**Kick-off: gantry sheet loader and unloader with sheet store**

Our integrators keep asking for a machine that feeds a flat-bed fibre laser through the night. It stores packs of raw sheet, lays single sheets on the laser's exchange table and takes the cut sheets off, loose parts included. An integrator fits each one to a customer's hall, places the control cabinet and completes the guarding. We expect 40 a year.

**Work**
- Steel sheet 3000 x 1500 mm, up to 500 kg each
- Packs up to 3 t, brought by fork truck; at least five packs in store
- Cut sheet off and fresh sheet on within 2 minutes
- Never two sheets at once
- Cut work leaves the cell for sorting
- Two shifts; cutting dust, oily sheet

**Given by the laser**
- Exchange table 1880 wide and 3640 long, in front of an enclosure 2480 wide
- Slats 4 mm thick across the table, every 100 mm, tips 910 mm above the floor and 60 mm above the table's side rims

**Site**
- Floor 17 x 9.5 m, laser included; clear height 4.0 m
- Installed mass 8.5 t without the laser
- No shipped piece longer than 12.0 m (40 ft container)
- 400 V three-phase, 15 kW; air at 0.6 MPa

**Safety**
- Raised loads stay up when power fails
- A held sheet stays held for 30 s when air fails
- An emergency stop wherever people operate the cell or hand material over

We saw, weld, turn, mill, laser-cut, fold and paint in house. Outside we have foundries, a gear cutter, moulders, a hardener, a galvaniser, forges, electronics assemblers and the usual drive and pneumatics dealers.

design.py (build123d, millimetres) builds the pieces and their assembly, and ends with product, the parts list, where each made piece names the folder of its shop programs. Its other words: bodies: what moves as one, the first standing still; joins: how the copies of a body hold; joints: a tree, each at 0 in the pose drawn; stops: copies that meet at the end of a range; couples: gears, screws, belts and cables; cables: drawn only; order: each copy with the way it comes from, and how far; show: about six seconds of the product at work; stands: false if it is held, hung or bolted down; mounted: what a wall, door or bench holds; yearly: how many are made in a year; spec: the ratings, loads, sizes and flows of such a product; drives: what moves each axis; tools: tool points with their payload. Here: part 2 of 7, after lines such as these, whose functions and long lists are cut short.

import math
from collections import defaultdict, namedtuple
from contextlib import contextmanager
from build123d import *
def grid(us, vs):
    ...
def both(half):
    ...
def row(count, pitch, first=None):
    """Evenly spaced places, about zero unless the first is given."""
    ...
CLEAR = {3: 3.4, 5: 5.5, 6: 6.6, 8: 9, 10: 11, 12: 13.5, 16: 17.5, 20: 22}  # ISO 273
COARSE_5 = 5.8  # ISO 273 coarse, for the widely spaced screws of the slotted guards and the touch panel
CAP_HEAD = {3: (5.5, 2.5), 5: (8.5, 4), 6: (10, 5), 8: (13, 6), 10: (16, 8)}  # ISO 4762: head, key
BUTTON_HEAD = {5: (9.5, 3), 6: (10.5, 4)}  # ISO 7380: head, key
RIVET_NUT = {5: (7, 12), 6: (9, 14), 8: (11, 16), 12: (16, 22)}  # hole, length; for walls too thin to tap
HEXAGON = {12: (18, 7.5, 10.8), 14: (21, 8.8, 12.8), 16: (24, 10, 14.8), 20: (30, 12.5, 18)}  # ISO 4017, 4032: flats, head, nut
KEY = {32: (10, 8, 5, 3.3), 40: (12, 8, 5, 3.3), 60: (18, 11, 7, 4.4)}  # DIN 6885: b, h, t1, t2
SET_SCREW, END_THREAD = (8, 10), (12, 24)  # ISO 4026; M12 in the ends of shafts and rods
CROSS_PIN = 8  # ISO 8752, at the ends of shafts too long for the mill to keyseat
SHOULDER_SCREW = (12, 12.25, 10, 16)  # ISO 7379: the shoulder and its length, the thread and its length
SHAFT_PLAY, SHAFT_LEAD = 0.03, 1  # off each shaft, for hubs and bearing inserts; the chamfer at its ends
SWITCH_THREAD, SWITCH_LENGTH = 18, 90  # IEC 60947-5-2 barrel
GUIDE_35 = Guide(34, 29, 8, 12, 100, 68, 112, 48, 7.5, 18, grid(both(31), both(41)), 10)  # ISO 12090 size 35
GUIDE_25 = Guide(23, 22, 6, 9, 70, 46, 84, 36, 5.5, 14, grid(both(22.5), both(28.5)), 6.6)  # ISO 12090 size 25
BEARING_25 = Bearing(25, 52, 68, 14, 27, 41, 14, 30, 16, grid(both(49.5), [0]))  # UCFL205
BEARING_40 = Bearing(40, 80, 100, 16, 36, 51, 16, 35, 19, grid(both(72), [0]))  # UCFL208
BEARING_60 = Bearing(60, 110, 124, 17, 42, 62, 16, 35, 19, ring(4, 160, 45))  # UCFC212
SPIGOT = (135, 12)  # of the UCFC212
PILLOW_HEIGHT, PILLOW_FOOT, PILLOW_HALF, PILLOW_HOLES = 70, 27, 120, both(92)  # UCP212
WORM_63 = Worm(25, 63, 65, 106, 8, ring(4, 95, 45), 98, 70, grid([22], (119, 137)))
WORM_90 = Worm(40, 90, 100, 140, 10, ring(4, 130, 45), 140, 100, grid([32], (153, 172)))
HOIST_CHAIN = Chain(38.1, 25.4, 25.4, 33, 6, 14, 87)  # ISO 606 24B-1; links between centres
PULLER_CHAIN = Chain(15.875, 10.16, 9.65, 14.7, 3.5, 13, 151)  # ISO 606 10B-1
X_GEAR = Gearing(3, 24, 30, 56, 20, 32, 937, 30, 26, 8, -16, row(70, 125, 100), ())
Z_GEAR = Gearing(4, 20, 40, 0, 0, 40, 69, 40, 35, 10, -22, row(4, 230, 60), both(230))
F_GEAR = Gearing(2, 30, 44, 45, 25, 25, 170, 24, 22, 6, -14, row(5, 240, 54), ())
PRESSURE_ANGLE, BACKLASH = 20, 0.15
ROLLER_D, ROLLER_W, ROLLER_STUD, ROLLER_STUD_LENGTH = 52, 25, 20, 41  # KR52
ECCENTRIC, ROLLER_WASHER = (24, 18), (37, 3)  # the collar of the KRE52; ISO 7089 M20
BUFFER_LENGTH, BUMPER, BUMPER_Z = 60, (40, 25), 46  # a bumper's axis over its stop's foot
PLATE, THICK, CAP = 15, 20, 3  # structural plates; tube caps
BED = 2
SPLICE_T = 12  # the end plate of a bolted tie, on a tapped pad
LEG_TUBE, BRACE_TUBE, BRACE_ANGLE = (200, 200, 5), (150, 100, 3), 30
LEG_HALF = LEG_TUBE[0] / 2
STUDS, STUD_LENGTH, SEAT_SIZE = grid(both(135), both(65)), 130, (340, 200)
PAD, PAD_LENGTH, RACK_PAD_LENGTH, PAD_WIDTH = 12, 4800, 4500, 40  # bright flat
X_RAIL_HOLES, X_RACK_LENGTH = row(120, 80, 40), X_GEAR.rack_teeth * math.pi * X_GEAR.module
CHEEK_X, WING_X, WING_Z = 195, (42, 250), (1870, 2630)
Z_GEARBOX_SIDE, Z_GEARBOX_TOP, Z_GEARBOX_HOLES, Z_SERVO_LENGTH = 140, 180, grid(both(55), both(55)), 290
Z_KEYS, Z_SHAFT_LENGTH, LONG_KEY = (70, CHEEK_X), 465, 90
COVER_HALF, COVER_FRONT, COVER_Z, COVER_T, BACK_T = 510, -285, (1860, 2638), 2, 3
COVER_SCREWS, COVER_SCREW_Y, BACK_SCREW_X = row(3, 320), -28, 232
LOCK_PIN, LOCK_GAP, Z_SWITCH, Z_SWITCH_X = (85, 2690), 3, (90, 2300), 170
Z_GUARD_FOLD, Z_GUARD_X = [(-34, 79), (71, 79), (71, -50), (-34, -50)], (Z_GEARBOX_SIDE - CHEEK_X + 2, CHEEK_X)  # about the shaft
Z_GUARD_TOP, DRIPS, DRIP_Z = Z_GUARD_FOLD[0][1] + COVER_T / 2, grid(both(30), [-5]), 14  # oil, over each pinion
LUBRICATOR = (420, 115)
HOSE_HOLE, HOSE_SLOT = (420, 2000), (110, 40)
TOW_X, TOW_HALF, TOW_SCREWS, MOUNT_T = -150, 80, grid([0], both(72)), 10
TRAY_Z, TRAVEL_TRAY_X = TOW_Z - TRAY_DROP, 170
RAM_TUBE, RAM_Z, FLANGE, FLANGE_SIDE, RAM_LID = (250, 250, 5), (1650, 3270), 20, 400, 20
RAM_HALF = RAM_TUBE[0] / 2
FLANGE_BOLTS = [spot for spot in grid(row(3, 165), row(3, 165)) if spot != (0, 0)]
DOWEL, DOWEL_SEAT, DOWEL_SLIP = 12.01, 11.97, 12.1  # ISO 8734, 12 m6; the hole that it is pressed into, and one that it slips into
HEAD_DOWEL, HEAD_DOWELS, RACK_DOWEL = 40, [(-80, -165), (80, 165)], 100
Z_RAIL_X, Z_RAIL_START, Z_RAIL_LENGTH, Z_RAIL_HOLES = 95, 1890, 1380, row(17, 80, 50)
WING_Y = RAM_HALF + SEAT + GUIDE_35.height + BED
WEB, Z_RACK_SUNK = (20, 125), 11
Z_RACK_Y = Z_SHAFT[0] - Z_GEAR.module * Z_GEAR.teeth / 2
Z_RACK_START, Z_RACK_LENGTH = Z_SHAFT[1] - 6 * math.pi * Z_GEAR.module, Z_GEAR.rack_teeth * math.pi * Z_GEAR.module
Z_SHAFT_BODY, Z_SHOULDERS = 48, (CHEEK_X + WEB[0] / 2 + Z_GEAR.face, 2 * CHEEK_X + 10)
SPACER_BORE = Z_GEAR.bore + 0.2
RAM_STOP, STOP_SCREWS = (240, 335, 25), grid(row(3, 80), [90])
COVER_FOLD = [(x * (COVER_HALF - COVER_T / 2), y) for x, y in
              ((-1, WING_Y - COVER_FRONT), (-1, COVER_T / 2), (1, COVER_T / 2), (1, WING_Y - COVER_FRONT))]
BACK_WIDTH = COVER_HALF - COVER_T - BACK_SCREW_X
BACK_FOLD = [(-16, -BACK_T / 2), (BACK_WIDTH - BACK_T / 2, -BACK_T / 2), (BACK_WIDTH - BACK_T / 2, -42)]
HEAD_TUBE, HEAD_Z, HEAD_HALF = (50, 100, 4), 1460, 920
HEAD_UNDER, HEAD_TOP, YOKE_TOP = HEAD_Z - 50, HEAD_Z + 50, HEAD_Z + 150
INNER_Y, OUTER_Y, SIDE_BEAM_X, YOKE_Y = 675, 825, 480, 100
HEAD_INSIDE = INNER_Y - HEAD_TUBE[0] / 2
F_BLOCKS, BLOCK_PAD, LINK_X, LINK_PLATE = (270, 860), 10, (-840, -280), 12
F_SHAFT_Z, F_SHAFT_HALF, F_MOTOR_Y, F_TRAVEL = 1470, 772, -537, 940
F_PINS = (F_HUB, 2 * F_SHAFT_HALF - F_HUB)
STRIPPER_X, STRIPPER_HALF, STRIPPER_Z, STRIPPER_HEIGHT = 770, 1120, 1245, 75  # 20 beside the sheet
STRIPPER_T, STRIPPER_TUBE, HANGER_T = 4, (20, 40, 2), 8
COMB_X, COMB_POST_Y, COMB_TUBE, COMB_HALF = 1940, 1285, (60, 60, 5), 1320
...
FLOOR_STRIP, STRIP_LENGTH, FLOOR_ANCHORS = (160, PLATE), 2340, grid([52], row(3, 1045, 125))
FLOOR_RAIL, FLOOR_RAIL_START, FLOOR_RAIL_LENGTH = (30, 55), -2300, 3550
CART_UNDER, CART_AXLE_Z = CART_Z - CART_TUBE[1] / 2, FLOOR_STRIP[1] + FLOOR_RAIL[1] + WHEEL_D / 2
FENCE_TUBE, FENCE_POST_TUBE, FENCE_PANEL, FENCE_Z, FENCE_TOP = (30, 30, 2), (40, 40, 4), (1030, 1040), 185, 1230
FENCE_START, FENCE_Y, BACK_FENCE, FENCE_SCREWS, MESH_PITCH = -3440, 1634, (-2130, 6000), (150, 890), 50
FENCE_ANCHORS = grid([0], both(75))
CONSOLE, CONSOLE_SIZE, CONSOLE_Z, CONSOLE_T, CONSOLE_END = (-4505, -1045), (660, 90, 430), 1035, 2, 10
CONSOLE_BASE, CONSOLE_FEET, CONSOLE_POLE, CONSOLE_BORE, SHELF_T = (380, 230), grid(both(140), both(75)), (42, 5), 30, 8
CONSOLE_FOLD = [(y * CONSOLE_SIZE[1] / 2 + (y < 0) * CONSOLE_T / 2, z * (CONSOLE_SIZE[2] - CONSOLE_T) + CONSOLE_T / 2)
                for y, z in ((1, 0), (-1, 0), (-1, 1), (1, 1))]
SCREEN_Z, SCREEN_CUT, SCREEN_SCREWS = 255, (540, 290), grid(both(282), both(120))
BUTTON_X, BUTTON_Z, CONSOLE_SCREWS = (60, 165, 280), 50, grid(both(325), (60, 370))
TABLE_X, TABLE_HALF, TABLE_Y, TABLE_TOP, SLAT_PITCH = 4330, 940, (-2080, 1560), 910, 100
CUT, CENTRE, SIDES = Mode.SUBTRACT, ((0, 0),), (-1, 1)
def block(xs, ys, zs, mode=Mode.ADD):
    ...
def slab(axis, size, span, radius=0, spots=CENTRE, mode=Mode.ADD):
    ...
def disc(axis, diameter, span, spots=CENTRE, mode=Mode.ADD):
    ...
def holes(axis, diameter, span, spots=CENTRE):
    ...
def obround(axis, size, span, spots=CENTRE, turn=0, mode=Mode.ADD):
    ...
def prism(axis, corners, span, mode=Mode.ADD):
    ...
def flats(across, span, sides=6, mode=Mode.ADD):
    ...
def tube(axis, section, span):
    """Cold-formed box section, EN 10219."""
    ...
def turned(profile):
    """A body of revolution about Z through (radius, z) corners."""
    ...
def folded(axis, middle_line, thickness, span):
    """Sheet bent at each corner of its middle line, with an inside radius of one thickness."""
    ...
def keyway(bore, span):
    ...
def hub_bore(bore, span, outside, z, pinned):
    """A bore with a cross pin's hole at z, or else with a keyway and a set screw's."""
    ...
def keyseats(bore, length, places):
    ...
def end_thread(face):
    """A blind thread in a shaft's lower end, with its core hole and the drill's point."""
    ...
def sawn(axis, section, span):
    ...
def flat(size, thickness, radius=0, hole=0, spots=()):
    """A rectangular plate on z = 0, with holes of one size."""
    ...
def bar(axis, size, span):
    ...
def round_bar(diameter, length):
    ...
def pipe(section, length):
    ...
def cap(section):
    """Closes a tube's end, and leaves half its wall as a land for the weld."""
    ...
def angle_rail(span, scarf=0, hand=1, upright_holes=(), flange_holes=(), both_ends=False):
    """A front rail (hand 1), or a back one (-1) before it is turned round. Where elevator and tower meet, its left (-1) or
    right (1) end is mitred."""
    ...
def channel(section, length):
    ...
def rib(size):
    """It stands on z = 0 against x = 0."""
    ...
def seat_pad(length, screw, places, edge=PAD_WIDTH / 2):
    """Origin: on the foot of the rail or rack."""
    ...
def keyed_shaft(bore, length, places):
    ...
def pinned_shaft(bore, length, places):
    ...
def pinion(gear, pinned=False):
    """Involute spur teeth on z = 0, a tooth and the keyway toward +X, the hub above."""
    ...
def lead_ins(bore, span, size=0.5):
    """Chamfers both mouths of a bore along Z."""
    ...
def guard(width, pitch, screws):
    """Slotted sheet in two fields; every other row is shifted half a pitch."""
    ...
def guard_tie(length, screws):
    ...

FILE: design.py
def make_z_guard_end():
    """It is screwed through the two upper gearbox holes that the right cheek has to spare."""
    span, height = (0, 12), 44
    with BuildPart() as end:
        slab("X", (2 * Z_GUARD_FOLD[1][0] - COVER_T, height), span, 3, [(0, Z_GUARD_TOP - COVER_T - height / 2)])
        holes("X", 10, span, Z_GEARBOX_HOLES[1::2])
    return end.part


def make_carriage_cover():
    middle = sum(WING_Z) / 2 - COVER_Z[0]
    with BuildPart() as cover:
        folded("Z", COVER_FOLD, COVER_T, (0, COVER_Z[1] - COVER_Z[0]))
        holes("X", CLEAR[6], both(COVER_HALF), [(WING_Y + COVER_SCREW_Y - COVER_FRONT, middle + z) for z in COVER_SCREWS])
    return cover.part


def make_cover_lid():
    span, notch = (0, COVER_T), RAM_HALF + 20
    with BuildPart() as lid:
        slab("Z", (2 * COVER_HALF, WING_Y - COVER_FRONT), span, 2 * COVER_T, [(0, (WING_Y + COVER_FRONT) / 2)])
        block(both(notch), (-notch, WING_Y), span, CUT)
        holes("Z", CLEAR[12], span, [LUBRICATOR])
    return lid.part


def make_cover_back():
    """Origin: on its row of screws in the wing. Turned over, it serves the other side."""
    with BuildPart() as back:
        folded("Z", BACK_FOLD, BACK_T, both((WING_Z[1] - WING_Z[0]) / 2))
        holes("Y", CLEAR[6], (-BACK_T, 0), grid([0], COVER_SCREWS))
        holes("X", RIVET_NUT[6][0], (BACK_WIDTH - BACK_T, BACK_WIDTH), grid([COVER_SCREW_Y], COVER_SCREWS))
        obround("Y", HOSE_SLOT, (-BACK_T, 0), [(HOSE_HOLE[0] - BACK_SCREW_X, HOSE_HOLE[1] - sum(WING_Z) / 2)], mode=CUT)
    return back.part


def make_x_pinion():
    return pinion(X_GEAR)


def make_z_pinion():
    return pinion(Z_GEAR)


def make_z_shaft():
    """Gearbox, pinions and spacer are drawn against the shoulder by a bolt in the end."""
    seat, body, (shoulder, journal) = (Z_GEAR.bore - SHAFT_PLAY) / 2, Z_SHAFT_BODY / 2, Z_SHOULDERS
    with BuildPart() as shaft:
        turned([(0, 1), (seat - 1, 1), (seat, 2), (seat, shoulder), (body, shoulder), (body, journal), (seat, journal),
                (seat, Z_SHAFT_LENGTH - 1), (seat - 1, Z_SHAFT_LENGTH), (0, Z_SHAFT_LENGTH)])
        keyseats(Z_GEAR.bore, LONG_KEY, Z_KEYS)
        end_thread(1)
    return shaft.part


def make_pinion_spacer():
    with BuildPart() as spacer:
        disc("Z", 54, (0, WEB[0]))
        keyway(Z_GEAR.bore, (0, WEB[0]))
        holes("Z", SPACER_BORE, (0, WEB[0]))
        lead_ins(SPACER_BORE, (0, WEB[0]))
    return spacer.part


def make_shaft_washer():
    with BuildPart() as washer:
        disc("Z", 54, (0, 6))
        holes("Z", CLEAR[12], (0, 6))
    return washer.part


def make_ram_tube():
    with BuildPart() as ram:
        tube("Z", RAM_TUBE, (0, RAM_Z[1] - RAM_Z[0]))
        holes("X", CLEAR[12], (-RAM_HALF, 0), [(LOCK_PIN[0], LOCK_PIN[1] - RAM_Z[0])])
    return ram.part


def make_ram_flange():
    with BuildPart() as flange:
        slab("Z", (FLANGE_SIDE, FLANGE_SIDE), (0, FLANGE), 20)
        holes("Z", CLEAR[16], (0, FLANGE), FLANGE_BOLTS)
        holes("Z", DOWEL_SLIP, (0, FLANGE), HEAD_DOWELS)
        holes("Z", 210, (0, FLANGE))
    return flange.part


def make_ram_gusset():
    return rib((74, 180, 8))


def make_ram_lid():
    return flat((RAM_TUBE[0] - 5, RAM_TUBE[1] - 5), RAM_LID, 8, 16, STOP_SCREWS)


def make_ram_stop():
    """Lands on four bumpers on the carriage's wings. It spans the whole lid, so its bolts see only 1.5 times the load:
    20 kN each, with the sheet and the servo's peak force."""
    width, length, thickness = RAM_STOP
    with BuildPart() as stop:
        block(both(width / 2), (-width / 2, length - width / 2), (0, thickness))
        holes("Z", CLEAR[16], (0, thickness), STOP_SCREWS)
    return stop.part


def make_ram_pad():
    return seat_pad(Z_RAIL_LENGTH, GUIDE_35.screw, Z_RAIL_HOLES)


def make_rack_web():
    places, line = Z_GEAR.holes + [Z_RACK_LENGTH - z for z in Z_GEAR.holes], [Z_RACK_Y + Z_GEAR.screw_y - RAM_HALF]
    with BuildPart() as web:
        block(both(WEB[0] / 2), (0, WEB[1]), (0, round(Z_RACK_LENGTH)))
        holes("X", Z_GEAR.screw, both(WEB[0]), grid(line, places))
        holes("X", DOWEL_SEAT, both(WEB[0]), grid(line, [Z_RACK_LENGTH / 2 + z for z in Z_GEAR.dowels]))
    return web.part


# ================================================================ head


def make_guide_beam():
    with BuildPart() as beam:
        tube("X", HEAD_TUBE, both(HEAD_HALF))
        holes("Y", 30, both(HEAD_TUBE[0]), [(0, F_SHAFT_Z - HEAD_Z)])
        holes("Y", SWITCH_THREAD, both(HEAD_TUBE[0]), grid(F_SWITCHES, [F_SWITCH_Z]))
    return beam.part


def make_outer_beam():
    return sawn("X", HEAD_TUBE, (0, HEAD_HALF - FORK_END))


def make_side_beam():
    return sawn("Y", HEAD_TUBE, both(HEAD_INSIDE))


def make_yoke_beam():
    with BuildPart() as beam:
        tube("X", HEAD_TUBE, both(SIDE_BEAM_X + HEAD_TUBE[0] / 2))
        holes("Z", RIVET_NUT[6][0], (-HEAD_TUBE[1], 0), [(RECEIVER_X + x, 0) for x in RECEIVER_SCREWS])
    return beam.part


def make_head_cap():
    return cap(HEAD_TUBE)


def make_bumper_plate():
    """Its bumper meets a comb's post just past shut."""
    width, height, wall = HEAD_TUBE
    return flat((width - wall, height - wall), PLATE, 1.5 * wall, 8, CENTRE)


def make_link_plate():
    return flat((140, OUTER_Y - INNER_Y + HEAD_TUBE[0]), LINK_PLATE, 6)


def make_head_plate():
    with BuildPart() as plate:
        slab("Z", (FLANGE_SIDE, FLANGE_SIDE), (0, FLANGE), 20)
        holes("Z", 16, (0, FLANGE), FLANGE_BOLTS)
        holes("Z", DOWEL_SEAT, (0, FLANGE), HEAD_DOWELS)
        slab("Z", (240, 130), (0, FLANGE), 30, mode=CUT)
    return plate.part


def make_block_pad():
    return flat((90, 74), BLOCK_PAD, 4, GUIDE_25.screw, GUIDE_25.holes)


def make_bearing_plate():
    with BuildPart() as plate:
        slab("Z", (150, 72), (0, THICK), 6)
        holes("Z", 30, (0, THICK))
        holes("Z", BEARING_25.bolt, (0, THICK), BEARING_25.holes)
    return plate.part


def make_torque_arm():
    reach = SIDE_BEAM_X - HEAD_TUBE[0] / 2
    with BuildPart() as arm:
        prism("Z", [(-55, -55), (55, -55), (reach, -45), (reach, 25), (55, 55), (-55, 55)], (-HANGER_T, 0))
        holes("Z", 44, (-HANGER_T, 0))
        holes("Z", CLEAR[WORM_63.screw], (-HANGER_T, 0), WORM_63.holes)
    return arm.part


def make_fork_shaft():
    return pinned_shaft(F_GEAR.bore, 2 * F_SHAFT_HALF, F_PINS)


def make_fork_pinion():
    return pinion(F_GEAR, pinned=True)


def make_cylinder_plate():
    """Origin: on the cylinder's axis, in the middle of the plate, which is turned over for the other hand."""
    span = both(CYLINDER_PLATE / 2)
    with BuildPart() as plate:
        block((SIDE_BEAM_X + HEAD_TUBE[0] / 2 - CUP_X[2], 55), (GUIDE_ROD_Y - CYLINDER_Y - 35, HEAD_INSIDE - CYLINDER_Y), span)
        holes("Z", 30, span)
        holes("Z", CLEAR[10], span, CYLINDER_HOLES)
        holes("Z", BUSH_SEAT, span, [(0, GUIDE_ROD_Y - CYLINDER_Y)])
    return plate.part


def make_guide_bush():
    """0.06 tight in its seat. It is short and wide enough to let its rod lean 1.5 degrees."""
    (bore, seat, length), (flange, lip) = BUSH, BUSH_FLANGE
    with BuildPart() as bush:
        turned([(bore / 2, -lip), (flange / 2, -lip), (flange / 2, 0), (seat / 2, 0), (seat / 2, length - 0.5),
                (seat / 2 - 0.5, length), (bore / 2, length)])
        lead_ins(bore, (-lip, length))
    return bush.part


def make_guide_rod():
    with BuildPart() as rod:
        disc("Z", GUIDE_ROD, (0, C_TRAVEL + 65))
        end_thread(0)
    return rod.part


def make_stripper_hanger():
    """Origin: on the bar's lower inner edge."""
    top, foot, over = HEAD_UNDER - STRIPPER_Z, STRIPPER_HEIGHT - 30, 65
    with BuildPart() as hanger:
        prism("Y", [(-25, foot), (0, foot), (0, top), (-over, top), (-over, top - 15)], both(HANGER_T / 2))
    return hanger.part


def make_stripper_bar():
    """Notched for the tines, and for the slats of the laser's table."""
    span, slats = (0, STRIPPER_T), row(2 * (STRIPPER_HALF // SLAT_PITCH), SLAT_PITCH)
    with BuildPart() as stripper:
        block(span, both(STRIPPER_HALF), (0, STRIPPER_HEIGHT))
        slab("X", (TINE[0] + 12, 26), span, 3, [(y, 0) for y in TINES if abs(y) < STRIPPER_HALF], CUT)
        slab("X", (30, 52), span, 3, grid(slats, [0]), CUT)
    return stripper.part


def make_stripper_tube():
    return sawn("Y", STRIPPER_TUBE, both(STRIPPER_HALF - CAP))


def make_stripper_cap():
    return cap(STRIPPER_TUBE)


def make_valve_deck():
    screws = [(x + u, y + v) for (x, y), pattern in [(IO_BOX, IO_SCREWS), (VALVES, VALVE_SCREWS)]
              + [(ejector, EJECTOR_SCREWS) for ejector in EJECTORS] for u, v in pattern]
    with BuildPart() as deck:
        slab("Z", (290, 680), (0, DECK_T), 10)
        holes("Z", 5, (0, DECK_T), screws)
        obround("Z", DECK_SLOT_SIZE, (0, DECK_T), [DECK_SLOT], mode=CUT)
    return deck.part


def make_cable_mast():
    """Holds the head's end of the cable loop up inside the carriage's cover."""
    return sawn("Z", MAST_TUBE, (0, MAST_TOP - YOKE_TOP - DECK_T))


def make_mast_arm():
    return round_bar(25, 65)


def make_head_board():
    """Hands the head's sensors and valves on to the trunk cable, with a fuse, a lamp each and a diode for each coil."""
    return flat(BOARD[:2], BOARD[2], 0, 3.2, BOARD_HOLES)


def make_comb_spine():
    return sawn("Y", SPINE_TUBE, both(SPINE_HALF))


def make_spine_cap():
    return cap(SPINE_TUBE)


def make_comb_post():
    return sawn("Z", COMB_TUBE, (0, COMB_RAIL_UNDER - SPINE_UNDER - SPINE_TUBE[1]))


def make_comb_rail():
    return sawn("Y", COMB_TUBE, both(COMB_HALF))


def make_comb_cap():
    return cap(COMB_TUBE)

def make_tine():
    """Origin: under the spine's middle."""
    reach, heel = COMB_X - TINE_TIP, SPINE_TUBE[0] / 2
    with BuildPart() as tine:
        prism("Y", [(heel, 0), (30 - reach, 0), (-reach, -6), (-reach, -16), (-250, -TINE[1]), (heel, -TINE[1])], both(TINE[0] / 2))
    return tine.part


def make_fork_arm():
    with BuildPart() as arm:
        tube("X", FORK_TUBE, (ARM_END, COMB_X - COMB_TUBE[0] / 2 - FORK_END))
        holes("Z", GUIDE_25.screw, (-FORK_TUBE[1], 0), grid(F_RAIL_HOLES, [0]))
    return arm.part


def make_arm_end():
    width, height, wall = FORK_TUBE
    return flat((width - wall, height - wall), ARM_END, 1.5 * wall, 8, FORK_STOP_SCREWS)


def make_fork_stop():
    """Meets the inner guide block before the rail can leave it."""
    with BuildPart() as stop:
        slab("Z", (66, 90), (0, FORK_STOP), 6, [(0, 25)])
        holes("Z", CLEAR[8], (0, FORK_STOP), FORK_STOP_SCREWS)
    return stop.part


def rack_carrier(side):
    """Hangs a rack from its arm, above (1) or below (-1) the pinion. Origin: the rack's outer end, on its screws' line."""
    top = CARRIER_TOP - F_SHAFT_Z - side * (F_GEAR.module * F_GEAR.teeth / 2 - F_GEAR.screw_y)
    span = both(CARRIER_T / 2)
    with BuildPart() as carrier:
        block((0, 800), span, (-12, top))
        holes("Y", F_GEAR.screw, span, grid(F_GEAR.holes[:-1], [0]))
        if side < 0:
            slab("Y", (190, 85), span, 20, grid(row(3, 240, 160), [70]), CUT)
    return carrier.part


def make_upper_rack_carrier():
    return rack_carrier(1)


def make_lower_rack_carrier():
    return rack_carrier(-1)


def make_cup_tube():
    with BuildPart() as length:
        tube("Y", CUP_TUBE, both(CUP_TUBE_HALF))
        holes("Z", STEM_SLEEVE[0], both(CUP_TUBE[1]), grid([0], CUP_Y))
        holes("Z", BOLT_SLEEVE[0], both(CUP_TUBE[1]), grid([0], both(CYLINDER_Y) + both(GUIDE_ROD_Y)))
        holes("Z", RIVET_NUT[5][0], (0, CUP_TUBE[1]), MANIFOLD_SCREWS)
    return length.part


def make_bolt_sleeve():
    return pipe(BOLT_SLEEVE, CUP_TUBE[1])


def make_stem_sleeve():
    return pipe(STEM_SLEEVE, CUP_TUBE[1])


def make_cup_tube_cap():
    return cap(CUP_TUBE)


def make_cup_tie():
    return sawn("X", CUP_TUBE, both((CUP_X[2] - CUP_TUBE[0]) / 2))


def make_cup_end_bar():
    with BuildPart() as end_bar:
        tube("X", END_BAR_TUBE, both(END_BAR_HALF))
        holes("Y", HOSE_BORE, both(END_BAR_TUBE[0]), grid(CUP_X, [ELBOW_Z - CUP_TUBE_TOP - END_BAR_TUBE[1] / 2]))  # for hoses
    return end_bar.part


def make_corner_bracket():
    """Origin: the peel cylinder."""
    span = (0, CORNER_PLATE)
    with BuildPart() as bracket:
        slab("Z", (380, 150), span, 10, [(-5, 45)])
        holes("Z", PEEL_NOSE[0] + 0.5, span)
        holes("Z", SWITCH_THREAD + 0.5, span, [(PROBE_X, 0)])
        holes("Z", CLEAR[12], span, [(NOZZLE_X, 0)])
    return bracket.part


# ================================================================ tower and pallets


def make_tower_post():
    return sawn("Z", LEG_TUBE, (0, TOWER_TOP - PLATE))


def make_tower_plate():
    return flat((240, 380), PLATE, 15, CLEAR[20], TOWER_ANCHORS)


def make_tower_cap():
    return flat((240, 240), TOWER_CAP, 10)


def make_post_flange():
    return flat(STUB_FLANGE, PLATE, 10, 16, STUB_BOLTS)


def make_stub_flange():
    return flat(STUB_FLANGE, PLATE, 10, CLEAR[16], STUB_BOLTS)


def make_tower_stub():
    return sawn("Z", LEG_TUBE, (0, STUB_LENGTH))


def make_top_beam():
    return sawn("X", TOP_TUBE, both(TOWER_WIDTH / 2))


def make_top_tie():
    return sawn("X", TIE_TUBE, both(TIE_LENGTH / 2))


def make_tie_plate():
    return flat(TIE_PLATE, SPLICE_T, 6, CLEAR[12], TIE_BOLTS)


def make_tie_pad():
    return flat(TIE_PLATE, PLATE, 6, 12, TIE_BOLTS)


def make_end_tie():
    return guard_tie(TOWER_WIDTH, END_GUARD_SCREWS)


def make_side_tie():
    return guard_tie(TIE_LENGTH, [middle + x for middle in SIDE_GUARDS for x in SIDE_GUARD_SCREWS])


def make_end_guard():
    return guard(END_GUARD, END_SLOT_PITCH, END_GUARD_SCREWS)


def make_side_guard():
    return guard(SIDE_GUARD, SIDE_SLOT_PITCH, SIDE_GUARD_SCREWS)


def make_shelf_rail():
    """Mitred at both ends, it serves the front and the back frame."""
    return angle_rail(both((SHELF_X[1] - SHELF_X[0]) / 2), -1, both_ends=True)


def make_bridge_rail(hand=1):
    return angle_rail(BRIDGE_X, -1, hand)


def make_wear_strip():
    """Stitch-welded to a rail's flange along both edges; its top is left bare."""
    return flat(WEAR_STRIP, WEAR_T)


def ramp_foot():
    return WEAR_T - RAMP_RUN * math.tan(math.radians(RAMP_ANGLE))


def make_wear_ramp(hand=1):
    """Origin: its square end. It ends a front (1) or back (-1) lane, and is welded like the strips. Two meet at each scarf:
    a roller stands on both at once, and climbs a step of 2.5 at one in seven."""
    tip, width = -RAMP_LENGTH, WEAR_STRIP[1]
    with BuildPart() as ramp:
        prism("Z", [(x, hand * side * width / 2) for x, side in ((0, -1), (0, 1), (tip + width, 1), (tip, -1))], (0, WEAR_T))
        prism("Y", [(tip, WEAR_T), (tip, ramp_foot()), (tip + RAMP_RUN, WEAR_T)], both(width), CUT)
    return ramp.part


def make_rail_corbel():
    return rib((45, 70, 15))


def make_stop_block():
    return bar("Z", (STOP_BLOCK, STOP_BLOCK), (0, STOP_BLOCK))


def stop_plate(span):
    prism("X", [(-23, 0), (23, 0), (23, 60), (13, 70), (-13, 70), (-23, 60)], span)
    holes("X", 8, span, [(0, BUMPER_Z)])


def make_shelf_stop():
    """Origin: on the rail, under the face that carries the bumper."""
    with BuildPart() as stop:
        stop_plate((0, PLATE))
    return stop.part


def make_latch_block():
    """The pallet's rollers pass under it."""
    length, reach, height = LATCH_BLOCK
    return bar("Y", (length, height), (0, reach))


def make_pallet_tube():
    return sawn("Y", PALLET_TUBE, both(PALLET_END))


def make_pallet_end():
    with BuildPart() as end:
        block(both(PALLET_HALF), (0, THICK), (0, PALLET_TUBE[1]))
        holes("Y", ROLLER_STUD, (0, THICK), grid(PALLET_ROLLERS, [ROLLER_Z]))
        holes("Y", SHOULDER_SCREW[2], (0, THICK), [LATCH_PIVOT])
        holes("Y", CROSS_PIN, (0, THICK), [(LATCH_PIVOT[0] + LATCH_PIN[0], LATCH_PIVOT[1] + LATCH_PIN[1])])
    return end.part


def make_pallet_slat():
    return sawn("X", SLAT_TUBE, both(PALLET_HALF - CAP))


def make_slat_cap():
    return cap(SLAT_TUBE)


def make_pallet_hook():
    """The puller's pin rises into the notch."""
    span = both(HOOK_T / 2)
    with BuildPart() as hook:
        prism("Y", [(0, 30), (0, 90), (-HOOK_REACH - 15, 90), (-HOOK_REACH - 30, 75), (-HOOK_REACH - 30, 30)], span)
        obround("Y", (70, PULLER_PIN[0] + 5), span, [(-HOOK_REACH, 30)], 90, CUT)
    return hook.part


def make_pallet_latch():
    """Origin: its pivot. Its weight drops its shoulder 14 behind the latch block, and a pull on the pallet draws it deeper in.
    The puller's pin lifts it by the finger as it rises into the hook; the tail then nears its stop pin."""
    span, rest = (0, LATCH_T), LEDGE_TOP - LATCH_PIVOT[1]
    shoulder = LATCH_BLOCK_X + LATCH_BLOCK[0] / 2 + LATCH_PLAY - LATCH_PIVOT[0]
    with BuildPart() as latch:
        prism("Y", [(-215, -55), (-184, -55), (-184, rest), (shoulder, rest), (shoulder, rest - 14), (shoulder + 8, rest - 14), (-90, -16),
                    (12, -16), (22, -1), (45, -1), (45, 12), (15, 18), (-15, 18), (-190, 2), (-215, -15)], span)
        holes("Y", SHOULDER_SCREW[0] + 0.2, span)
    return latch.part


def make_side_skid():
    """Guides pallet or puller along a rail's upright, and leads it into one that stands up to 8 aside."""
    (length, reach), (run, lead) = SKID, SKID_LEAD
    half = [(length / 2, 0), (length / 2, reach - lead), (length / 2 - run, reach)]
    with BuildPart() as skid:
        prism("Z", half + [(-x, y) for x, y in reversed(half)], (0, PLATE))
    return skid.part


def make_sheet_stop():
    """The pack lies toward -Y, and is led in by the bevel."""
    width, side, height = SHEET_STOP
    with BuildPart() as stop:
        prism("X", [(-side / 2, 0), (side / 2, 0), (side / 2, height), (-side / 2, height - side)], both(width / 2))
    return stop.part


# ================================================================ lift portal, elevator and loading stand


def make_portal_post():
    return sawn("Z", PORTAL_TUBE, (0, PORTAL_TOP - PLATE))


def make_portal_plate():
    """Origin: in the middle of its thickness; turned over, it serves the other post. Four jack screws set the post plumb before it is grouted."""
    span = both(PLATE / 2)
    with BuildPart() as plate:
        slab("Z", (660, 380), span, 15, [(-165, 0)])
        slab("Z", (120, 240), span, 15, [(0, PORTAL_HALF - LOW_BUFFER_Y - 60)])
        holes("Z", CLEAR[20], span, PORTAL_ANCHORS)
        holes("Z", 16, span, PORTAL_JACKS)
    return plate.part


def make_portal_cap():
    with BuildPart() as plate:
        slab("Z", (520, 260), (0, TOWER_CAP), 10, [(-130, 0)])
    return plate.part


def make_head_cheek():
    """Origin: on the top sprocket's shaft."""
    span = (0, THICK)
    with BuildPart() as cheek:
        slab("Z", (2 * (PORTAL_X - PORTAL_SIDE - HOIST_X), 2 * (PORTAL_TOP - IDLER_Z)), span)
        holes("Z", SPIGOT[0], span)
        holes("Z", BEARING_60.bolt, span, BEARING_60.holes)
    return cheek.part


def make_cheek_gusset():
    return rib(CHEEK_GUSSET)


def make_head_shield():
    return flat((2 * HEAD_CHEEK_Y + THICK, 240), 5, 5)


def make_portal_lintel():
    return sawn("X", LINTEL_TUBE, both(POST_FACE - PLATE - SPLICE_T))


def make_lintel_plate():
    return flat(LINTEL_PLATE, SPLICE_T, 8, CLEAR[12], LINTEL_BOLTS)


def make_lintel_pad():
    return flat(LINTEL_PLATE, PLATE, 8, 12, LINTEL_BOLTS)


def make_portal_tie():
    return sawn("X", LIFT_TUBE, (0, -TOWER_X - LEG_HALF - PORTAL_X - PORTAL_SIDE))


def make_guide_bar():
    return bar("Z", GUIDE_BAR, (0, GUIDE_BAR_Z[1] - GUIDE_BAR_Z[0]))


def make_catch_rack():
    """Origin: in line with the guide bar, level with the tooth on which the elevator docks at the bridge rails. Every tenth tooth is a shelf's."""
    tip, root, back = RACK_X
    under = 5 + (root - tip) / math.tan(math.radians(CATCH_NOSE))
    teeth = [(x, k * CATCH_PITCH - drop) for k in CATCH_TEETH for x, drop in ((root, under), (tip, 5), (tip, 0), (root, 0))]
    with BuildPart() as rack:
        prism("Y", [(back, teeth[0][1]), *teeth[:-1], (back, teeth[-1][1])], both(THICK / 2))
    return rack.part


def make_catch_bolt():
    """Origin: over its tip, on its middle line. It bears 80 kN, the full elevator's fall through one tooth."""
    length, width, height = CATCH
    with BuildPart() as bolt:
        prism("Y", [(-length, -height / 2), (0, -height / 2), (-height * math.tan(math.radians(CATCH_NOSE)), height / 2), (-length, height / 2)], both(width / 2))
        holes("X", 10, (-length, 18 - length))
        holes("X", 8.5, (-length, 24 - length))
    return bolt.part


def make_catch_guide():
    """Origin: on the side plate, level with the bolt."""
    (_, width, height), span = CATCH, both(THICK / 2)
    with BuildPart() as guide:
        prism("X", [(0, -55), (width + 20, -45), (width + 20, 45), (0, 75)], span)
        block(span, (0, width + 2 * CATCH_PLAY), both(height / 2 + CATCH_PLAY), CUT)
    return guide.part


def make_buffer_post():
    return sawn("Z", TIE_TUBE, (0, BUFFER_POST))


def make_elevator_stop():
    return flat(TIE_TUBE[:2], THICK, 2 * TIE_TUBE[2], 12, CENTRE)


def make_bearing_riser():
    height, screws = HOIST_Z - PILLOW_HEIGHT - PLATE, [(y - PILLOW_Y, HOIST_Z + z - PLATE) for y, z in HOOD_SCREWS]
    with BuildPart() as riser:
        block(both(PILLOW_HALF), both(30), (0, height))
        holes("Z", 16, (height - 26, height), grid(PILLOW_HOLES, [0]))
        holes("Z", 14, (0, height), grid(PILLOW_HOLES, [0]))
        holes("X", 6, (-PILLOW_HALF, 12 - PILLOW_HALF), screws)
        holes("X", 5, (-PILLOW_HALF, 16 - PILLOW_HALF), screws)
    return riser.part


def make_sprocket_hood(end):
    """Origin: the foot sprocket's middle. Its short side stands before the post. Unscrewed, it slides up the chain."""
    with BuildPart() as hood:
        folded("Y", HOOD_FOLDS[end], COVER_T, HOOD_Y)
        holes("X", CLEAR[6], both(2 * HOOD_HALF), HOOD_SCREWS)
        slab("Z", HOOD_SLOT, (0, 2 * HOOD_HALF), 3, grid(both(round(pitch_radius(HOIST_CHAIN))), [0]), CUT)
    return hood.part


def hood_wall(notch):
    _, _, (_, high), (_, low) = HOOD_FOLDS[1]
    with BuildPart() as wall:
        slab("Y", (2 * HOOD_HALF, high - low), (0, BACK_T), 3, [(0, (low + high) / 2)])
        if notch:
            obround("Y", (notch - 2 * low, notch), (0, BACK_T), [(0, low)], 90, CUT)
    return wall.part


def make_hood_end():
    return hood_wall(0)


def make_hood_collar():
    return hood_wall(BEARING_60.bore + 10)


def make_shaft_guard(k):
    start, end = SHAFT_GUARD_SPANS[k]
    return channel(SHAFT_GUARD, end - start)


def make_guard_foot():
    """Origin: its anchor."""
    with BuildPart() as foot:
        slab("Z", (90, 150), (0, PLATE), 8, [(-13, 0)])
        holes("Z", CLEAR[20], (0, PLATE))
    return foot.part


def make_hoist_bed():
    """Origin: under the shaft, at the gearbox's face."""
    with BuildPart() as bed:
        slab("Z", (750, 340), (0, PLATE), 15, [(-HOIST_OFFSET / 2, HOIST_BOX / 2)])
        holes("Z", CLEAR[20], (0, PLATE), BED_ANCHORS)
    return bed.part


def make_hoist_pad():
    return flat((50, HOIST_BOX), THICK, 5, 16, [(0, y - HOIST_BOX / 2) for _, y in HOIST_FEET[:2]])


def make_hoist_shaft():
    return keyed_shaft(BEARING_60.bore, STUB_SHAFT, HOIST_KEYS)


def make_sprocket_shaft():
    return keyed_shaft(BEARING_60.bore, STUB_SHAFT, SPROCKET_KEYS)


def make_idler_shaft():
    return keyed_shaft(BEARING_60.bore, IDLER_SHAFT, [IDLER_SHAFT / 2])


def make_tube_journal():
    """Its plain end is the spigot that lines it up in the torque tube."""
    return keyed_shaft(BEARING_60.bore, sum(JOURNAL), HOIST_KEYS[:1])


def torque_tube(span):
    return pipe(TORQUE_TUBE, span[1] - span[0] - 2 * (COUPLING_GAP + JOURNAL[0]))


def make_front_torque_tube():
    return torque_tube(TORQUE_SPANS[0])


def make_back_torque_tube():
    return torque_tube(TORQUE_SPANS[1])


def make_lift_end_beam():
    with BuildPart() as beam:
        tube("X", LIFT_END_TUBE, both((LIFT_END_X[1] - LIFT_END_X[0]) / 2))
        holes("Y", 6, (-LIFT_END_TUBE[0], 0), grid(CHAIN_GUIDE_SCREWS, [CHAIN_Z - LIFT_END_Z]))
    return beam.part


def make_lift_cap():
    return cap(LIFT_END_TUBE)


def make_lift_beam():
    return sawn("Y", LIFT_TUBE, both(LIFT_INSIDE))


def make_lift_rail(hand=1):
    screws = [(PULLER_STOP_X + x, SHELF_HALF - BUMPER_Y + y) for x, y in PULLER_STOP_SCREWS]
    return angle_rail(LIFT_RAIL_X, 1, hand, PULLER_SWITCHES * (hand < 0), screws)


def make_rail_keeper():
    """Makes a channel of the lift rail: the puller's inner rollers run under it."""
    return bar("X", KEEPER, both((LIFT_RAIL_X[1] - LIFT_RAIL_X[0]) / 2))


def make_puller_stop():
    """Origin: on the rail, under the face that carries the bumper."""
    with BuildPart() as stop:
        stop_plate((-THICK, 0))
        holes("Z", 8, (0, 18), PULLER_STOP_SCREWS)
        holes("Z", 6.8, (0, 23), PULLER_STOP_SCREWS)
    return stop.part


def make_lift_side_plate():
    """Origin: level with its long lower edge, in line with the portal's guide bar. The rollers leave by their slots, with the elevator in place."""
    span, top = both(THICK / 2), SIDE_PLATE_TOP
    screws = [(u + x, v + z) for (u, v), spots in (((0, GUIDE_PAD_Z), GUIDE_PAD_SCREWS), ((SOLENOID_X, CATCH_Z), SOLENOID_SCREWS), (HUB, HUB_SCREWS)) for x, z in spots]
    with BuildPart() as plate:
        prism("Y", [(-430, 0), (-163, 0), (-163, -80), (-105, -210), (105, -210), (135, -80), (135, 0), (230, 0), (230, top - 50), (180, top), (-430, top)], span)
        obround("Y", (101 + ECCENTRIC[0], ECCENTRIC[0] + 0.3), span, [(x, z + math.copysign(50, z)) for x, z in GUIDE_ROLLERS], 90, CUT)
        holes("Y", SWITCH_THREAD, span, [LIFT_SWITCH, TOOTH_COUNTER])
        holes("Y", 6, span, screws)
    return plate.part


def make_guide_pad():
    return flat(GUIDE_PAD[:2], GUIDE_PAD[2], 0, CLEAR[6], GUIDE_PAD_SCREWS)


def make_chain_lug():
    """Origin: in line with the chain."""
    root, span = LIFT_OUTSIDE + THICK - PORTAL_HALF, both(LUG_T / 2)
    with BuildPart() as lug:
        prism("X", [(root, -130), (35, -85), (35, 140), (root, 140)], span)
        holes("X", SWITCH_THREAD, span, [(0, SLACK_SWITCH_Z)])
        holes("X", CLEAR[16], span, grid([0], ANCHOR_BOLTS))
    return lug.part


def make_outrigger():
    """Origin: on the puller's shaft. One takes the gearmotor, the other the bearing."""
    span = both(OUTRIGGER_T / 2)
    with BuildPart() as plate:
        prism("Y", [(-70, -55), (70, -55), (110, -42), (830, -42), (830, 30), (110, 30), (70, 55), (-70, 55)], span)
        holes("Y", 44, span)
        holes("Y", BEARING_25.bolt, span, BEARING_25.holes)
        holes("Y", CLEAR[WORM_63.screw], span, WORM_63.holes)
    return plate.part


def make_idler_plate():
    return flat((80, 60), OUTRIGGER_T, 5, 12, CENTRE)


def make_chain_guide():
    length, width, height = CHAIN_GUIDE
    with BuildPart() as guide:
        block(both(length / 2), (-width, 0), both(height / 2))
        holes("Y", CLEAR[6], (-width, 0), grid(CHAIN_GUIDE_SCREWS, [0]))
    return guide.part


def make_puller_shaft():
    return pinned_shaft(WORM_63.bore, PULLER_SHAFT[1] - PULLER_SHAFT[0], PULLER_PINS)


def make_puller_bar():
    return sawn("Y", PULLER_TUBE, both(PALLET_END))


def make_puller_end():
    with BuildPart() as end:
        block(both(PULLER_HALF), (0, THICK), (0, 85))
        holes("Y", ROLLER_STUD, (0, THICK), PULLER_STUDS)
    return end.part


def make_puller_arm():
    with BuildPart() as arm:
        block((PULLER_TUBE[0] / 2, PULLER_REACH - 3), both(HOOK_T / 2), both(20))
        holes("Y", PULLER_PIN[0], both(HOOK_T), [(PULLER_REACH, 0)])
    return arm.part


def make_puller_lug():
    """Hangs below the pallets' way, where it meets the inner bumper."""
    return flat(PULLER_LUG[:2], PULLER_LUG[2], 6)


def make_puller_pin():
    return round_bar(*PULLER_PIN)


def make_chain_dog():
    """One on each side of the chain's upper run. The chain's two ends are pinned in the pair of holes that leaves it taut."""
    pitch_line = round(CHAIN_Z + pitch_radius(PULLER_CHAIN) - LIFT_LEVEL)
    with BuildPart() as dog:
        block(both(30), both(DOG_T / 2), (pitch_line - 7, PULLER_TUBE_Z - PULLER_TUBE[1] / 2))
        holes("Y", 5.2, both(DOG_T / 2), grid(DOG_HOLES, [pitch_line]))  # ISO 606 10B pins, 5.08
    return dog.part


def make_stand_beam():
    return sawn("Y", STAND_TUBE, both(STAND_HALF))


def make_stand_tie():
    return sawn("X", TIE_TUBE, both(STAND_PINS[-1] - STAND_TUBE[0] / 2))


def make_stand_leg():
    return sawn("Z", TIE_TUBE, (0, STAND_TOP - STAND_TUBE[1] - SOLE_Z - SOLE_T))


def make_stand_pin():
    return round_bar(*STAND_PIN)


def make_sole_plate():
    return flat((104, 104), SOLE_T, 8, 16, CENTRE)


# ================================================================ track, shuttle and parts cart


def make_track_beam():
    return sawn("Y", TRACK_TUBE, (0, TRACK_LENGTH))


def make_track_front():
    return sawn("X", TRACK_TUBE, both(GAUGE_HALF + TRACK_TUBE[0] / 2))


def make_track_tie():
    return sawn("X", TRACK_TUBE, both(GAUGE_HALF - TRACK_TUBE[0] / 2))


def make_track_leg():
    return sawn("Z", TRACK_TUBE, (0, TRACK_TOP - TRACK_TUBE[1] - SOLE_Z - SOLE_T))


def make_track_cap():
    return cap(TRACK_TUBE)


def make_track_rail():
    return bar("Y", (TRACK_RAIL, TRACK_RAIL), (0, TRACK_LENGTH))


def make_front_sole():
    return flat((240, 110), SOLE_T, 8, CLEAR[20], FRONT_STUDS)


def make_front_floor_plate():
    with BuildPart() as plate:
        slab("Z", (280, 260), (0, PLATE), 15)
        holes("Z", 20, (0, PLATE), FRONT_STUDS)
        holes("Z", CLEAR[20], (0, PLATE), FRONT_ANCHORS)
    return plate.part


def make_stop_post():
    with BuildPart() as post:
        tube("Z", CART_TUBE, (0, STOP_POST))
        holes("Y", RIVET_NUT[12][0], (0, CART_TUBE[1]), [(0, STOP_Z - TRACK_TOP)])
    return post.part


def make_cable_duct():
    return channel(DUCT, DUCT_Y[1] - DUCT_Y[0])


def make_floor_duct():
    return sawn("X", FLOOR_DUCT, both(FLOOR_DUCT_HALF))

def make_tow_arm():
    """Origin: on the towed link. Its end is welded to the shuttle's end beam, below the pallets' way; on the cart its side is welded to the tow post."""
    with BuildPart() as arm:
        block((-CART_TUBE[0] / 2, SHUTTLE_END_Y - SHUTTLE_TUBE[0] / 2 - SHUTTLE_TOW_Y), (-TOW_HALF, TRAVEL_TRAY_X - CART_TUBE[0] / 2), (0, MOUNT_T))
        holes("Z", 5, (0, MOUNT_T), TOW_SCREWS)
    return arm.part


def make_shuttle_end():
    return sawn("X", SHUTTLE_TUBE, both(SHUTTLE_HALF))


def make_shuttle_beam():
    return sawn("Y", SHUTTLE_BEAM_TUBE, both(SHUTTLE_END_Y - SHUTTLE_TUBE[0] / 2))


def make_shuttle_cap():
    return cap(SHUTTLE_TUBE)


def make_shuttle_rail():
    return angle_rail(both(SHUTTLE_RAIL_HALF))


def make_axle_hanger():
    span = (0, THICK)
    with BuildPart() as hanger:
        prism("X", [(-HANGER_HALF, -55), (HANGER_HALF, -55), (HANGER_HALF, 60), (50, 190), (-50, 190), (-HANGER_HALF, 60)], span)
        holes("X", 50, span)
        holes("X", BEARING_40.bolt, span, BEARING_40.holes)
    return hanger.part


def make_torque_plate():
    span = (0, TORQUE_PLATE)
    with BuildPart() as plate:
        prism("X", [(-150, -70), (70, -70), (70, 190), (-70, 190), (-70, 70), (-150, 70)], span)
        holes("X", 60, span)
        holes("X", CLEAR[WORM_90.screw], span, WORM_90.holes)
    return plate.part


def make_drive_axle():
    """Between its bearings it is plain, and is bent with 85 MPa at the rated load. The trailing axle is the same."""
    return pinned_shaft(BEARING_40.bore, 2 * AXLE_HALF, AXLE_PINS)


def make_rail_wheel():
    tread, flange, hub, face = WHEEL_D / 2, WHEEL_FLANGE / 2, WHEEL_HUB_D / 2, WHEEL_W - WHEEL_HUB
    with BuildPart() as wheel:
        turned([(0, 0), (flange, 0), (flange, face - WHEEL_TREAD), (tread, face - WHEEL_TREAD), (tread, face - 2), (tread - 2, face),
                (hub, face), (hub, WHEEL_W), (0, WHEEL_W)])
        hub_bore(BEARING_40.bore, (0, WHEEL_W), WHEEL_HUB_D, WHEEL_W - WHEEL_HUB / 2, pinned=True)
        lead_ins(BEARING_40.bore, (0, WHEEL_W))
    return wheel.part


def make_cart_end():
    return sawn("X", CART_TUBE, both(CART_HALF))


def make_cart_beam():
    return sawn("Y", CART_TUBE, both(CART_END_Y - CART_TUBE[0] / 2))


def make_cart_bar():
    return sawn("X", CART_BAR_TUBE, both(CART_HALF))


def make_square_cap():
    return cap(CART_TUBE)


def make_cart_bar_cap():
    return cap(CART_BAR_TUBE)


def make_wheel_post():
    return sawn("Z", CART_TUBE, (0, CART_UNDER - CART_POST_Z))


def make_tow_post():
    return sawn("Z", CART_TUBE, (0, CART_UNDER - TOW_POST_Z))


def make_cart_sill():
    return sawn("Y", CART_TUBE, both(SILL_HALF))


def make_sill_end():
    return flat(CART_TUBE[:2], PLATE, 2 * CART_TUBE[2])


def make_sill_post():
    return sawn("Z", SILL_POST_TUBE, (0, CART_UNDER - CART_AXLE_Z - CART_TUBE[1] / 2))


def make_floor_strip():
    with BuildPart() as strip:
        block(both(FLOOR_STRIP[0] / 2), (0, STRIP_LENGTH), (0, FLOOR_STRIP[1]))
        holes("Z", CLEAR[20], (0, FLOOR_STRIP[1]), FLOOR_ANCHORS)
    return strip.part


def make_floor_rail():
    return bar("Y", FLOOR_RAIL, (0, FLOOR_RAIL_LENGTH))


# ================================================================ fence and console


def fence_post(section, walls):
    with BuildPart() as post:
        tube("Z", section, (0, FENCE_TOP - PLATE))
        holes("X", RIVET_NUT[8][0], walls, [(0, FENCE_Z + z - PLATE) for z in FENCE_SCREWS])
    return post.part


def make_fence_post():
    return fence_post(FENCE_POST_TUBE, both(FENCE_POST_TUBE[0]))


def make_fence_end_post():
    return fence_post(TRACK_TUBE, (0, TRACK_TUBE[0]))


def make_fence_cap():
    return cap(FENCE_POST_TUBE)


def make_fence_foot():
    return flat((120, 200), PLATE, 10, CLEAR[20], FENCE_ANCHORS)


def make_fence_stile():
    with BuildPart() as stile:
        tube("Z", FENCE_TUBE, (0, FENCE_PANEL[1]))
        holes("X", CLEAR[8], (-FENCE_TUBE[0], 0), grid([0], FENCE_SCREWS))
        holes("X", 15, (0, FENCE_TUBE[0]), grid([0], FENCE_SCREWS))  # lets the screw's head through
    return stile.part


def make_stile_cap():
    return cap(FENCE_TUBE)


def make_fence_rail():
    return sawn("X", FENCE_TUBE, both(FENCE_PANEL[0] / 2 - FENCE_TUBE[0]))


def make_console_base():
    with BuildPart() as base:
        slab("Z", CONSOLE_BASE, (0, SOLE_T), 20)
        holes("Z", CONSOLE_BORE, (0, SOLE_T))
        holes("Z", 16, (0, SOLE_T), CONSOLE_FEET)
    return base.part


def make_console_pole():
    return pipe(CONSOLE_POLE, CONSOLE_Z - SHELF_T - SOLE_Z - SOLE_T)


def make_keyboard_shelf():
    with BuildPart() as shelf:
        slab("Z", (500, 280), (0, SHELF_T), 20, [(0, -100)])
        holes("Z", CONSOLE_BORE, (0, SHELF_T))
    return shelf.part


def make_console_shell():
    width, depth, _ = CONSOLE_SIZE
    with BuildPart() as shell:
        folded("X", CONSOLE_FOLD, CONSOLE_T, both(width / 2))
        slab("Y", SCREEN_CUT, (-depth, 0), 3, [(0, SCREEN_Z)], CUT)
        holes("Y", COARSE_5, (-depth, 0), [(x, SCREEN_Z + z) for x, z in SCREEN_SCREWS])
        holes("Y", 22.5, (-depth, 0), grid(BUTTON_X, [BUTTON_Z]))  # IEC 60947-5-1, size 22
        holes("Z", CONSOLE_BORE, (0, CONSOLE_T))
    return shell.part


def make_console_end():
    _, depth, height = CONSOLE_SIZE
    screws = grid([0], sorted({z for _, z in CONSOLE_SCREWS}))
    with BuildPart() as end:
        slab("X", (depth - CONSOLE_T, height - 2 * CONSOLE_T), both(CONSOLE_END / 2), 3, [(CONSOLE_T / 2, height / 2)])
        holes("Y", 5, (depth / 2 - 11, depth / 2), screws)
        holes("Y", 4.2, (depth / 2 - 14, depth / 2), screws)
    return end.part


def make_console_back():
    width, _, height = CONSOLE_SIZE
    with BuildPart() as back:
        slab("Y", (width, height - 2), (0, CONSOLE_T), 4, [(0, height / 2)])
        holes("Y", CLEAR[5], (0, CONSOLE_T), CONSOLE_SCREWS)
        obround("Y", (120, 5), (0, CONSOLE_T), grid(both(150), row(4, 14, 60) + row(4, 14, 330)), mode=CUT)  # vents
    return back.part


# ================================================================ bought: fasteners


def make_cap_screw(d, length):
    head, key = CAP_HEAD[d]
    with BuildPart() as screw:
        turned([(0, -length), (d / 2, -length), (d / 2, 0), (head / 2, 0), (head / 2, d), (0, d)])
        flats(key, (0.45 * d, d), mode=CUT)
    return screw.part


def make_button_screw(d, length):
    (head, key), height = BUTTON_HEAD[d], 0.55 * d
    with BuildPart() as screw:
        turned([(0, -length), (d / 2, -length), (d / 2, 0), (head / 2, 0), (head / 2, 0.8), (0.65 * key, height), (0, height)])
        flats(key, (0.2 * d, height), mode=CUT)
    return screw.part


def make_bolt(d, length):
    with BuildPart() as bolt:
        flats(HEXAGON[d][0], (0, HEXAGON[d][1]))
        disc("Z", d, (-length, 0))
    return bolt.part


def make_nut(d):
    with BuildPart() as nut:
        flats(HEXAGON[d][0], (0, HEXAGON[d][2]))
        holes("Z", d, (0, HEXAGON[d][2]))
    return nut.part


def make_washer(d, size):
    outside, thickness = size
    return pipe((outside, (outside - CLEAR[d]) / 2), thickness)


def make_rivet_nut(d):
    """Set flush in a wall on z = 0. Its thin head and its bulge are left off"""
    hole, length = RIVET_NUT[d]
    with BuildPart() as nut:
        disc("Z", hole, (-length, 0))
        holes("Z", d, (-length, 0))
    return nut.part


def make_spring_pin(length):
    """8.5 across when free; as driven in, with its slit closed."""
    return pipe((CROSS_PIN, 1.5), length)


def make_dowel(length):
    with BuildPart() as dowel:
        disc("Z", DOWEL, (0, length))
        chamfer(dowel.edges().filter_by(GeomType.CIRCLE), SHAFT_LEAD)
    return dowel.part


def make_shoulder_screw():
    """Origin: where its shoulder seats."""
    shoulder, length, thread, depth = SHOULDER_SCREW
    with BuildPart() as screw:
        turned([(0, -depth), (thread / 2, -depth), (thread / 2, 0), (shoulder / 2, 0), (shoulder / 2, length), (9, length), (9, length + 9), (0, length + 9)])
        flats(6, (length + 4, length + 9), mode=CUT)
    return screw.part


def make_set_screw():
    with BuildPart() as screw:
        disc("Z", SET_SCREW[0], (-SET_SCREW[1], 0))
        flats(4, (-4, 0), mode=CUT)
    return screw.part


def make_levelling_stud():
    with BuildPart() as stud:
        disc("Z", 20, (-STUD_LENGTH, 0))
    return stud.part


def make_floor_anchor():
    """Origin: on the floor. What is in the concrete is left off"""
    with BuildPart() as anchor:
        disc("Z", 37, (PLATE, PLATE + 3))
        flats(HEXAGON[20][0], (PLATE + 3, PLATE + 3 + HEXAGON[20][2]))
        disc("Z", 20, (0, PLATE + 30))
    return anchor.part


def make_key(bore, length):
    """It lies along Z, with its seat's floor on x = 0."""
    width, height, _, _ = KEY[bore]
    with BuildPart() as key:
        obround("X", (length, width), (0, height), turn=90)
    return key.part


def make_levelling_foot():
    """The two screws that hold it to the floor are left off"""
    with BuildPart() as foot:
        turned([(0, 0), (45, 0), (45, 8), (14, 22), (8, 22), (8, 100), (0, 100)])
        flats(HEXAGON[16][0], (22, 34))
        holes("Z", CLEAR[8], (0, 22), grid(both(35), [0]))
    return foot.part


def make_buffer():
    with BuildPart() as buffer:
        turned([(0, -14), (6, -14), (6, 0), (31, 0), (31, 45), (24, BUFFER_LENGTH), (0, BUFFER_LENGTH)])
    return buffer.part


def make_bumper():
    """Origin: on its steel back."""
    diameter, length = BUMPER
    with BuildPart() as bumper:
        turned([(0, -12), (4, -12), (4, 0), (diameter / 2, 0), (diameter / 2, length - 3), (diameter / 2 - 3, length), (0, length)])
    return bumper.part


def make_lock_pin():
    """Origin: under its lock nut."""
    with BuildPart() as pin:
        turned([(0, -PLATE), (10, -PLATE), (10, 22), (8, 22), (8, 34), (16.5, 40), (16.5, 50), (0, 53)])
        flats(HEXAGON[20][0], (0, 10))
    return pin.part


# ================================================================ bought: guides, racks, bearings, chains


def rail_section(guide, play=0):
    half, top = guide.rail_w / 2 + play, guide.rail_h
    side = [(half, 0), (half, 0.3 * top), (half - 4, 0.45 * top), (half - 4, 0.6 * top), (half, 0.75 * top), (half, top + play)]
    return side + [(-y, z) for y, z in reversed(side)]


def guide_rail(guide, length, places):
    with BuildPart() as rail:
        prism("X", rail_section(guide), (0, length))
        holes("Z", CLEAR[guide.screw], (0, guide.rail_h), grid(places, [0]))
        holes("Z", CAP_HEAD[guide.screw][0] + 1, (guide.rail_h - guide.sunk, guide.rail_h), grid(places, [0]))
    return rail.part


def make_x_rail():
    return guide_rail(GUIDE_35, 2 * PAD_LENGTH, X_RAIL_HOLES)


def make_z_rail():
    return guide_rail(GUIDE_35, Z_RAIL_LENGTH, Z_RAIL_HOLES)


def make_fork_rail():
    return guide_rail(GUIDE_25, F_RAIL_LENGTH, F_RAIL_HOLES)


def make_guide_block(guide):
    """Origin: on its rail's foot. The ball returns and wipers stand out of the flanged steel body."""
    flange = (guide.height - guide.flange, guide.height)
    with BuildPart() as runner:
        block(both(guide.block_l / 2), both(guide.body_w / 2), (guide.gap, guide.height - 1))
        block(both(0.36 * guide.block_l), both(guide.block_w / 2), flange)
        prism("X", rail_section(guide, 0.03), both(guide.block_l), CUT)
        holes("Z", guide.hole_d, flange, guide.holes)
    return runner.part


def resin_bed(span, ys, screw, spots, upstand=0):
    """It lies under z = 0; the upstand fills the gap to a shoulder on its -Y side."""
    with BuildPart() as bed:
        block(span, ys, (-BED, 0))
        if upstand:
            block(span, (ys[0] - BED, ys[0]), (-BED, upstand))
        holes("Z", CLEAR[screw], (-BED, 0), spots)
    return bed.part


def make_rail_bed(guide, length, places, upstand=0):
    return resin_bed((0, length), both(guide.rail_w / 2), guide.screw, grid(places, [0]), upstand)


def make_rack_bed():
    return resin_bed((0, round(X_RACK_LENGTH)), (-X_GEAR.rack_back, -2 * X_GEAR.module), X_GEAR.screw, grid(X_GEAR.holes, [X_GEAR.screw_y]))


def make_block_bed(guide, screw, upstand=0):
    return resin_bed(both(0.36 * guide.block_l), both(guide.block_w / 2), screw, guide.holes, upstand)


def make_rack(gear, sunk=0):
    """Along X from a gap's middle, the pitch line on y = 0 and the teeth toward +Y."""
    pitch, lean, root = math.pi * gear.module, math.tan(math.radians(PRESSURE_ANGLE)), -1.25 * gear.module
    tooth = [(side * (pitch / 4 - y * lean), y) for side, y in ((1, root), (1, gear.module), (-1, gear.module), (-1, root))]
    teeth = [((k + 0.5) * pitch + x, y) for k in reversed(range(gear.rack_teeth)) for x, y in tooth]
    length, screws = gear.rack_teeth * pitch, grid(gear.holes, [gear.screw_y])
    outline = Wire.make_polygon([(0, -gear.rack_back), (length, -gear.rack_back), (length, root), *teeth, (0, root)])
    drilled = [Wire.make_circle(CLEAR[gear.screw] / 2, Plane((x, y, 0))) for x, y in screws]
    drilled += [Wire.make_circle(DOWEL / 2, Plane((length / 2 + x, gear.screw_y, 0))) for x in gear.dowels]
    rack = Solid.extrude(Face(outline, drilled), (0, 0, gear.rack_w))
    if sunk:
        rack = rack.cut(*[Solid.make_cylinder(CAP_HEAD[gear.screw][0] / 2 + 1, sunk, Plane((x, y, gear.rack_w - sunk))) for x, y in screws])
    return rack


def bearing_seat(unit):
    holes("Z", unit.race, (5, unit.top - 3))
    holes("Z", unit.race - 6, (-SPIGOT[1], unit.top))


def make_flange_housing(unit):
    with BuildPart() as housing:
        if len(unit.holes) == 2:
            reach, lobe = unit.holes[1][0], 15.5
            disc("Z", 2 * lobe, (0, unit.flange), unit.holes)
            prism("Z", [(reach + 5, lobe - 1), (10, unit.boss / 2 - 2), (-10, unit.boss / 2 - 2), (-reach - 5, lobe - 1),
                        (-reach - 5, 1 - lobe), (-10, 2 - unit.boss / 2), (10, 2 - unit.boss / 2), (reach + 5, 1 - lobe)], (0, unit.flange))
        else:
            disc("Z", 195, (0, unit.flange))
            disc("Z", SPIGOT[0] - 0.05, (-SPIGOT[1], 0))
        disc("Z", unit.boss, (0, unit.top))
        bearing_seat(unit)
        holes("Z", unit.bolt_hole, (0, unit.flange), unit.holes)
    return housing.part
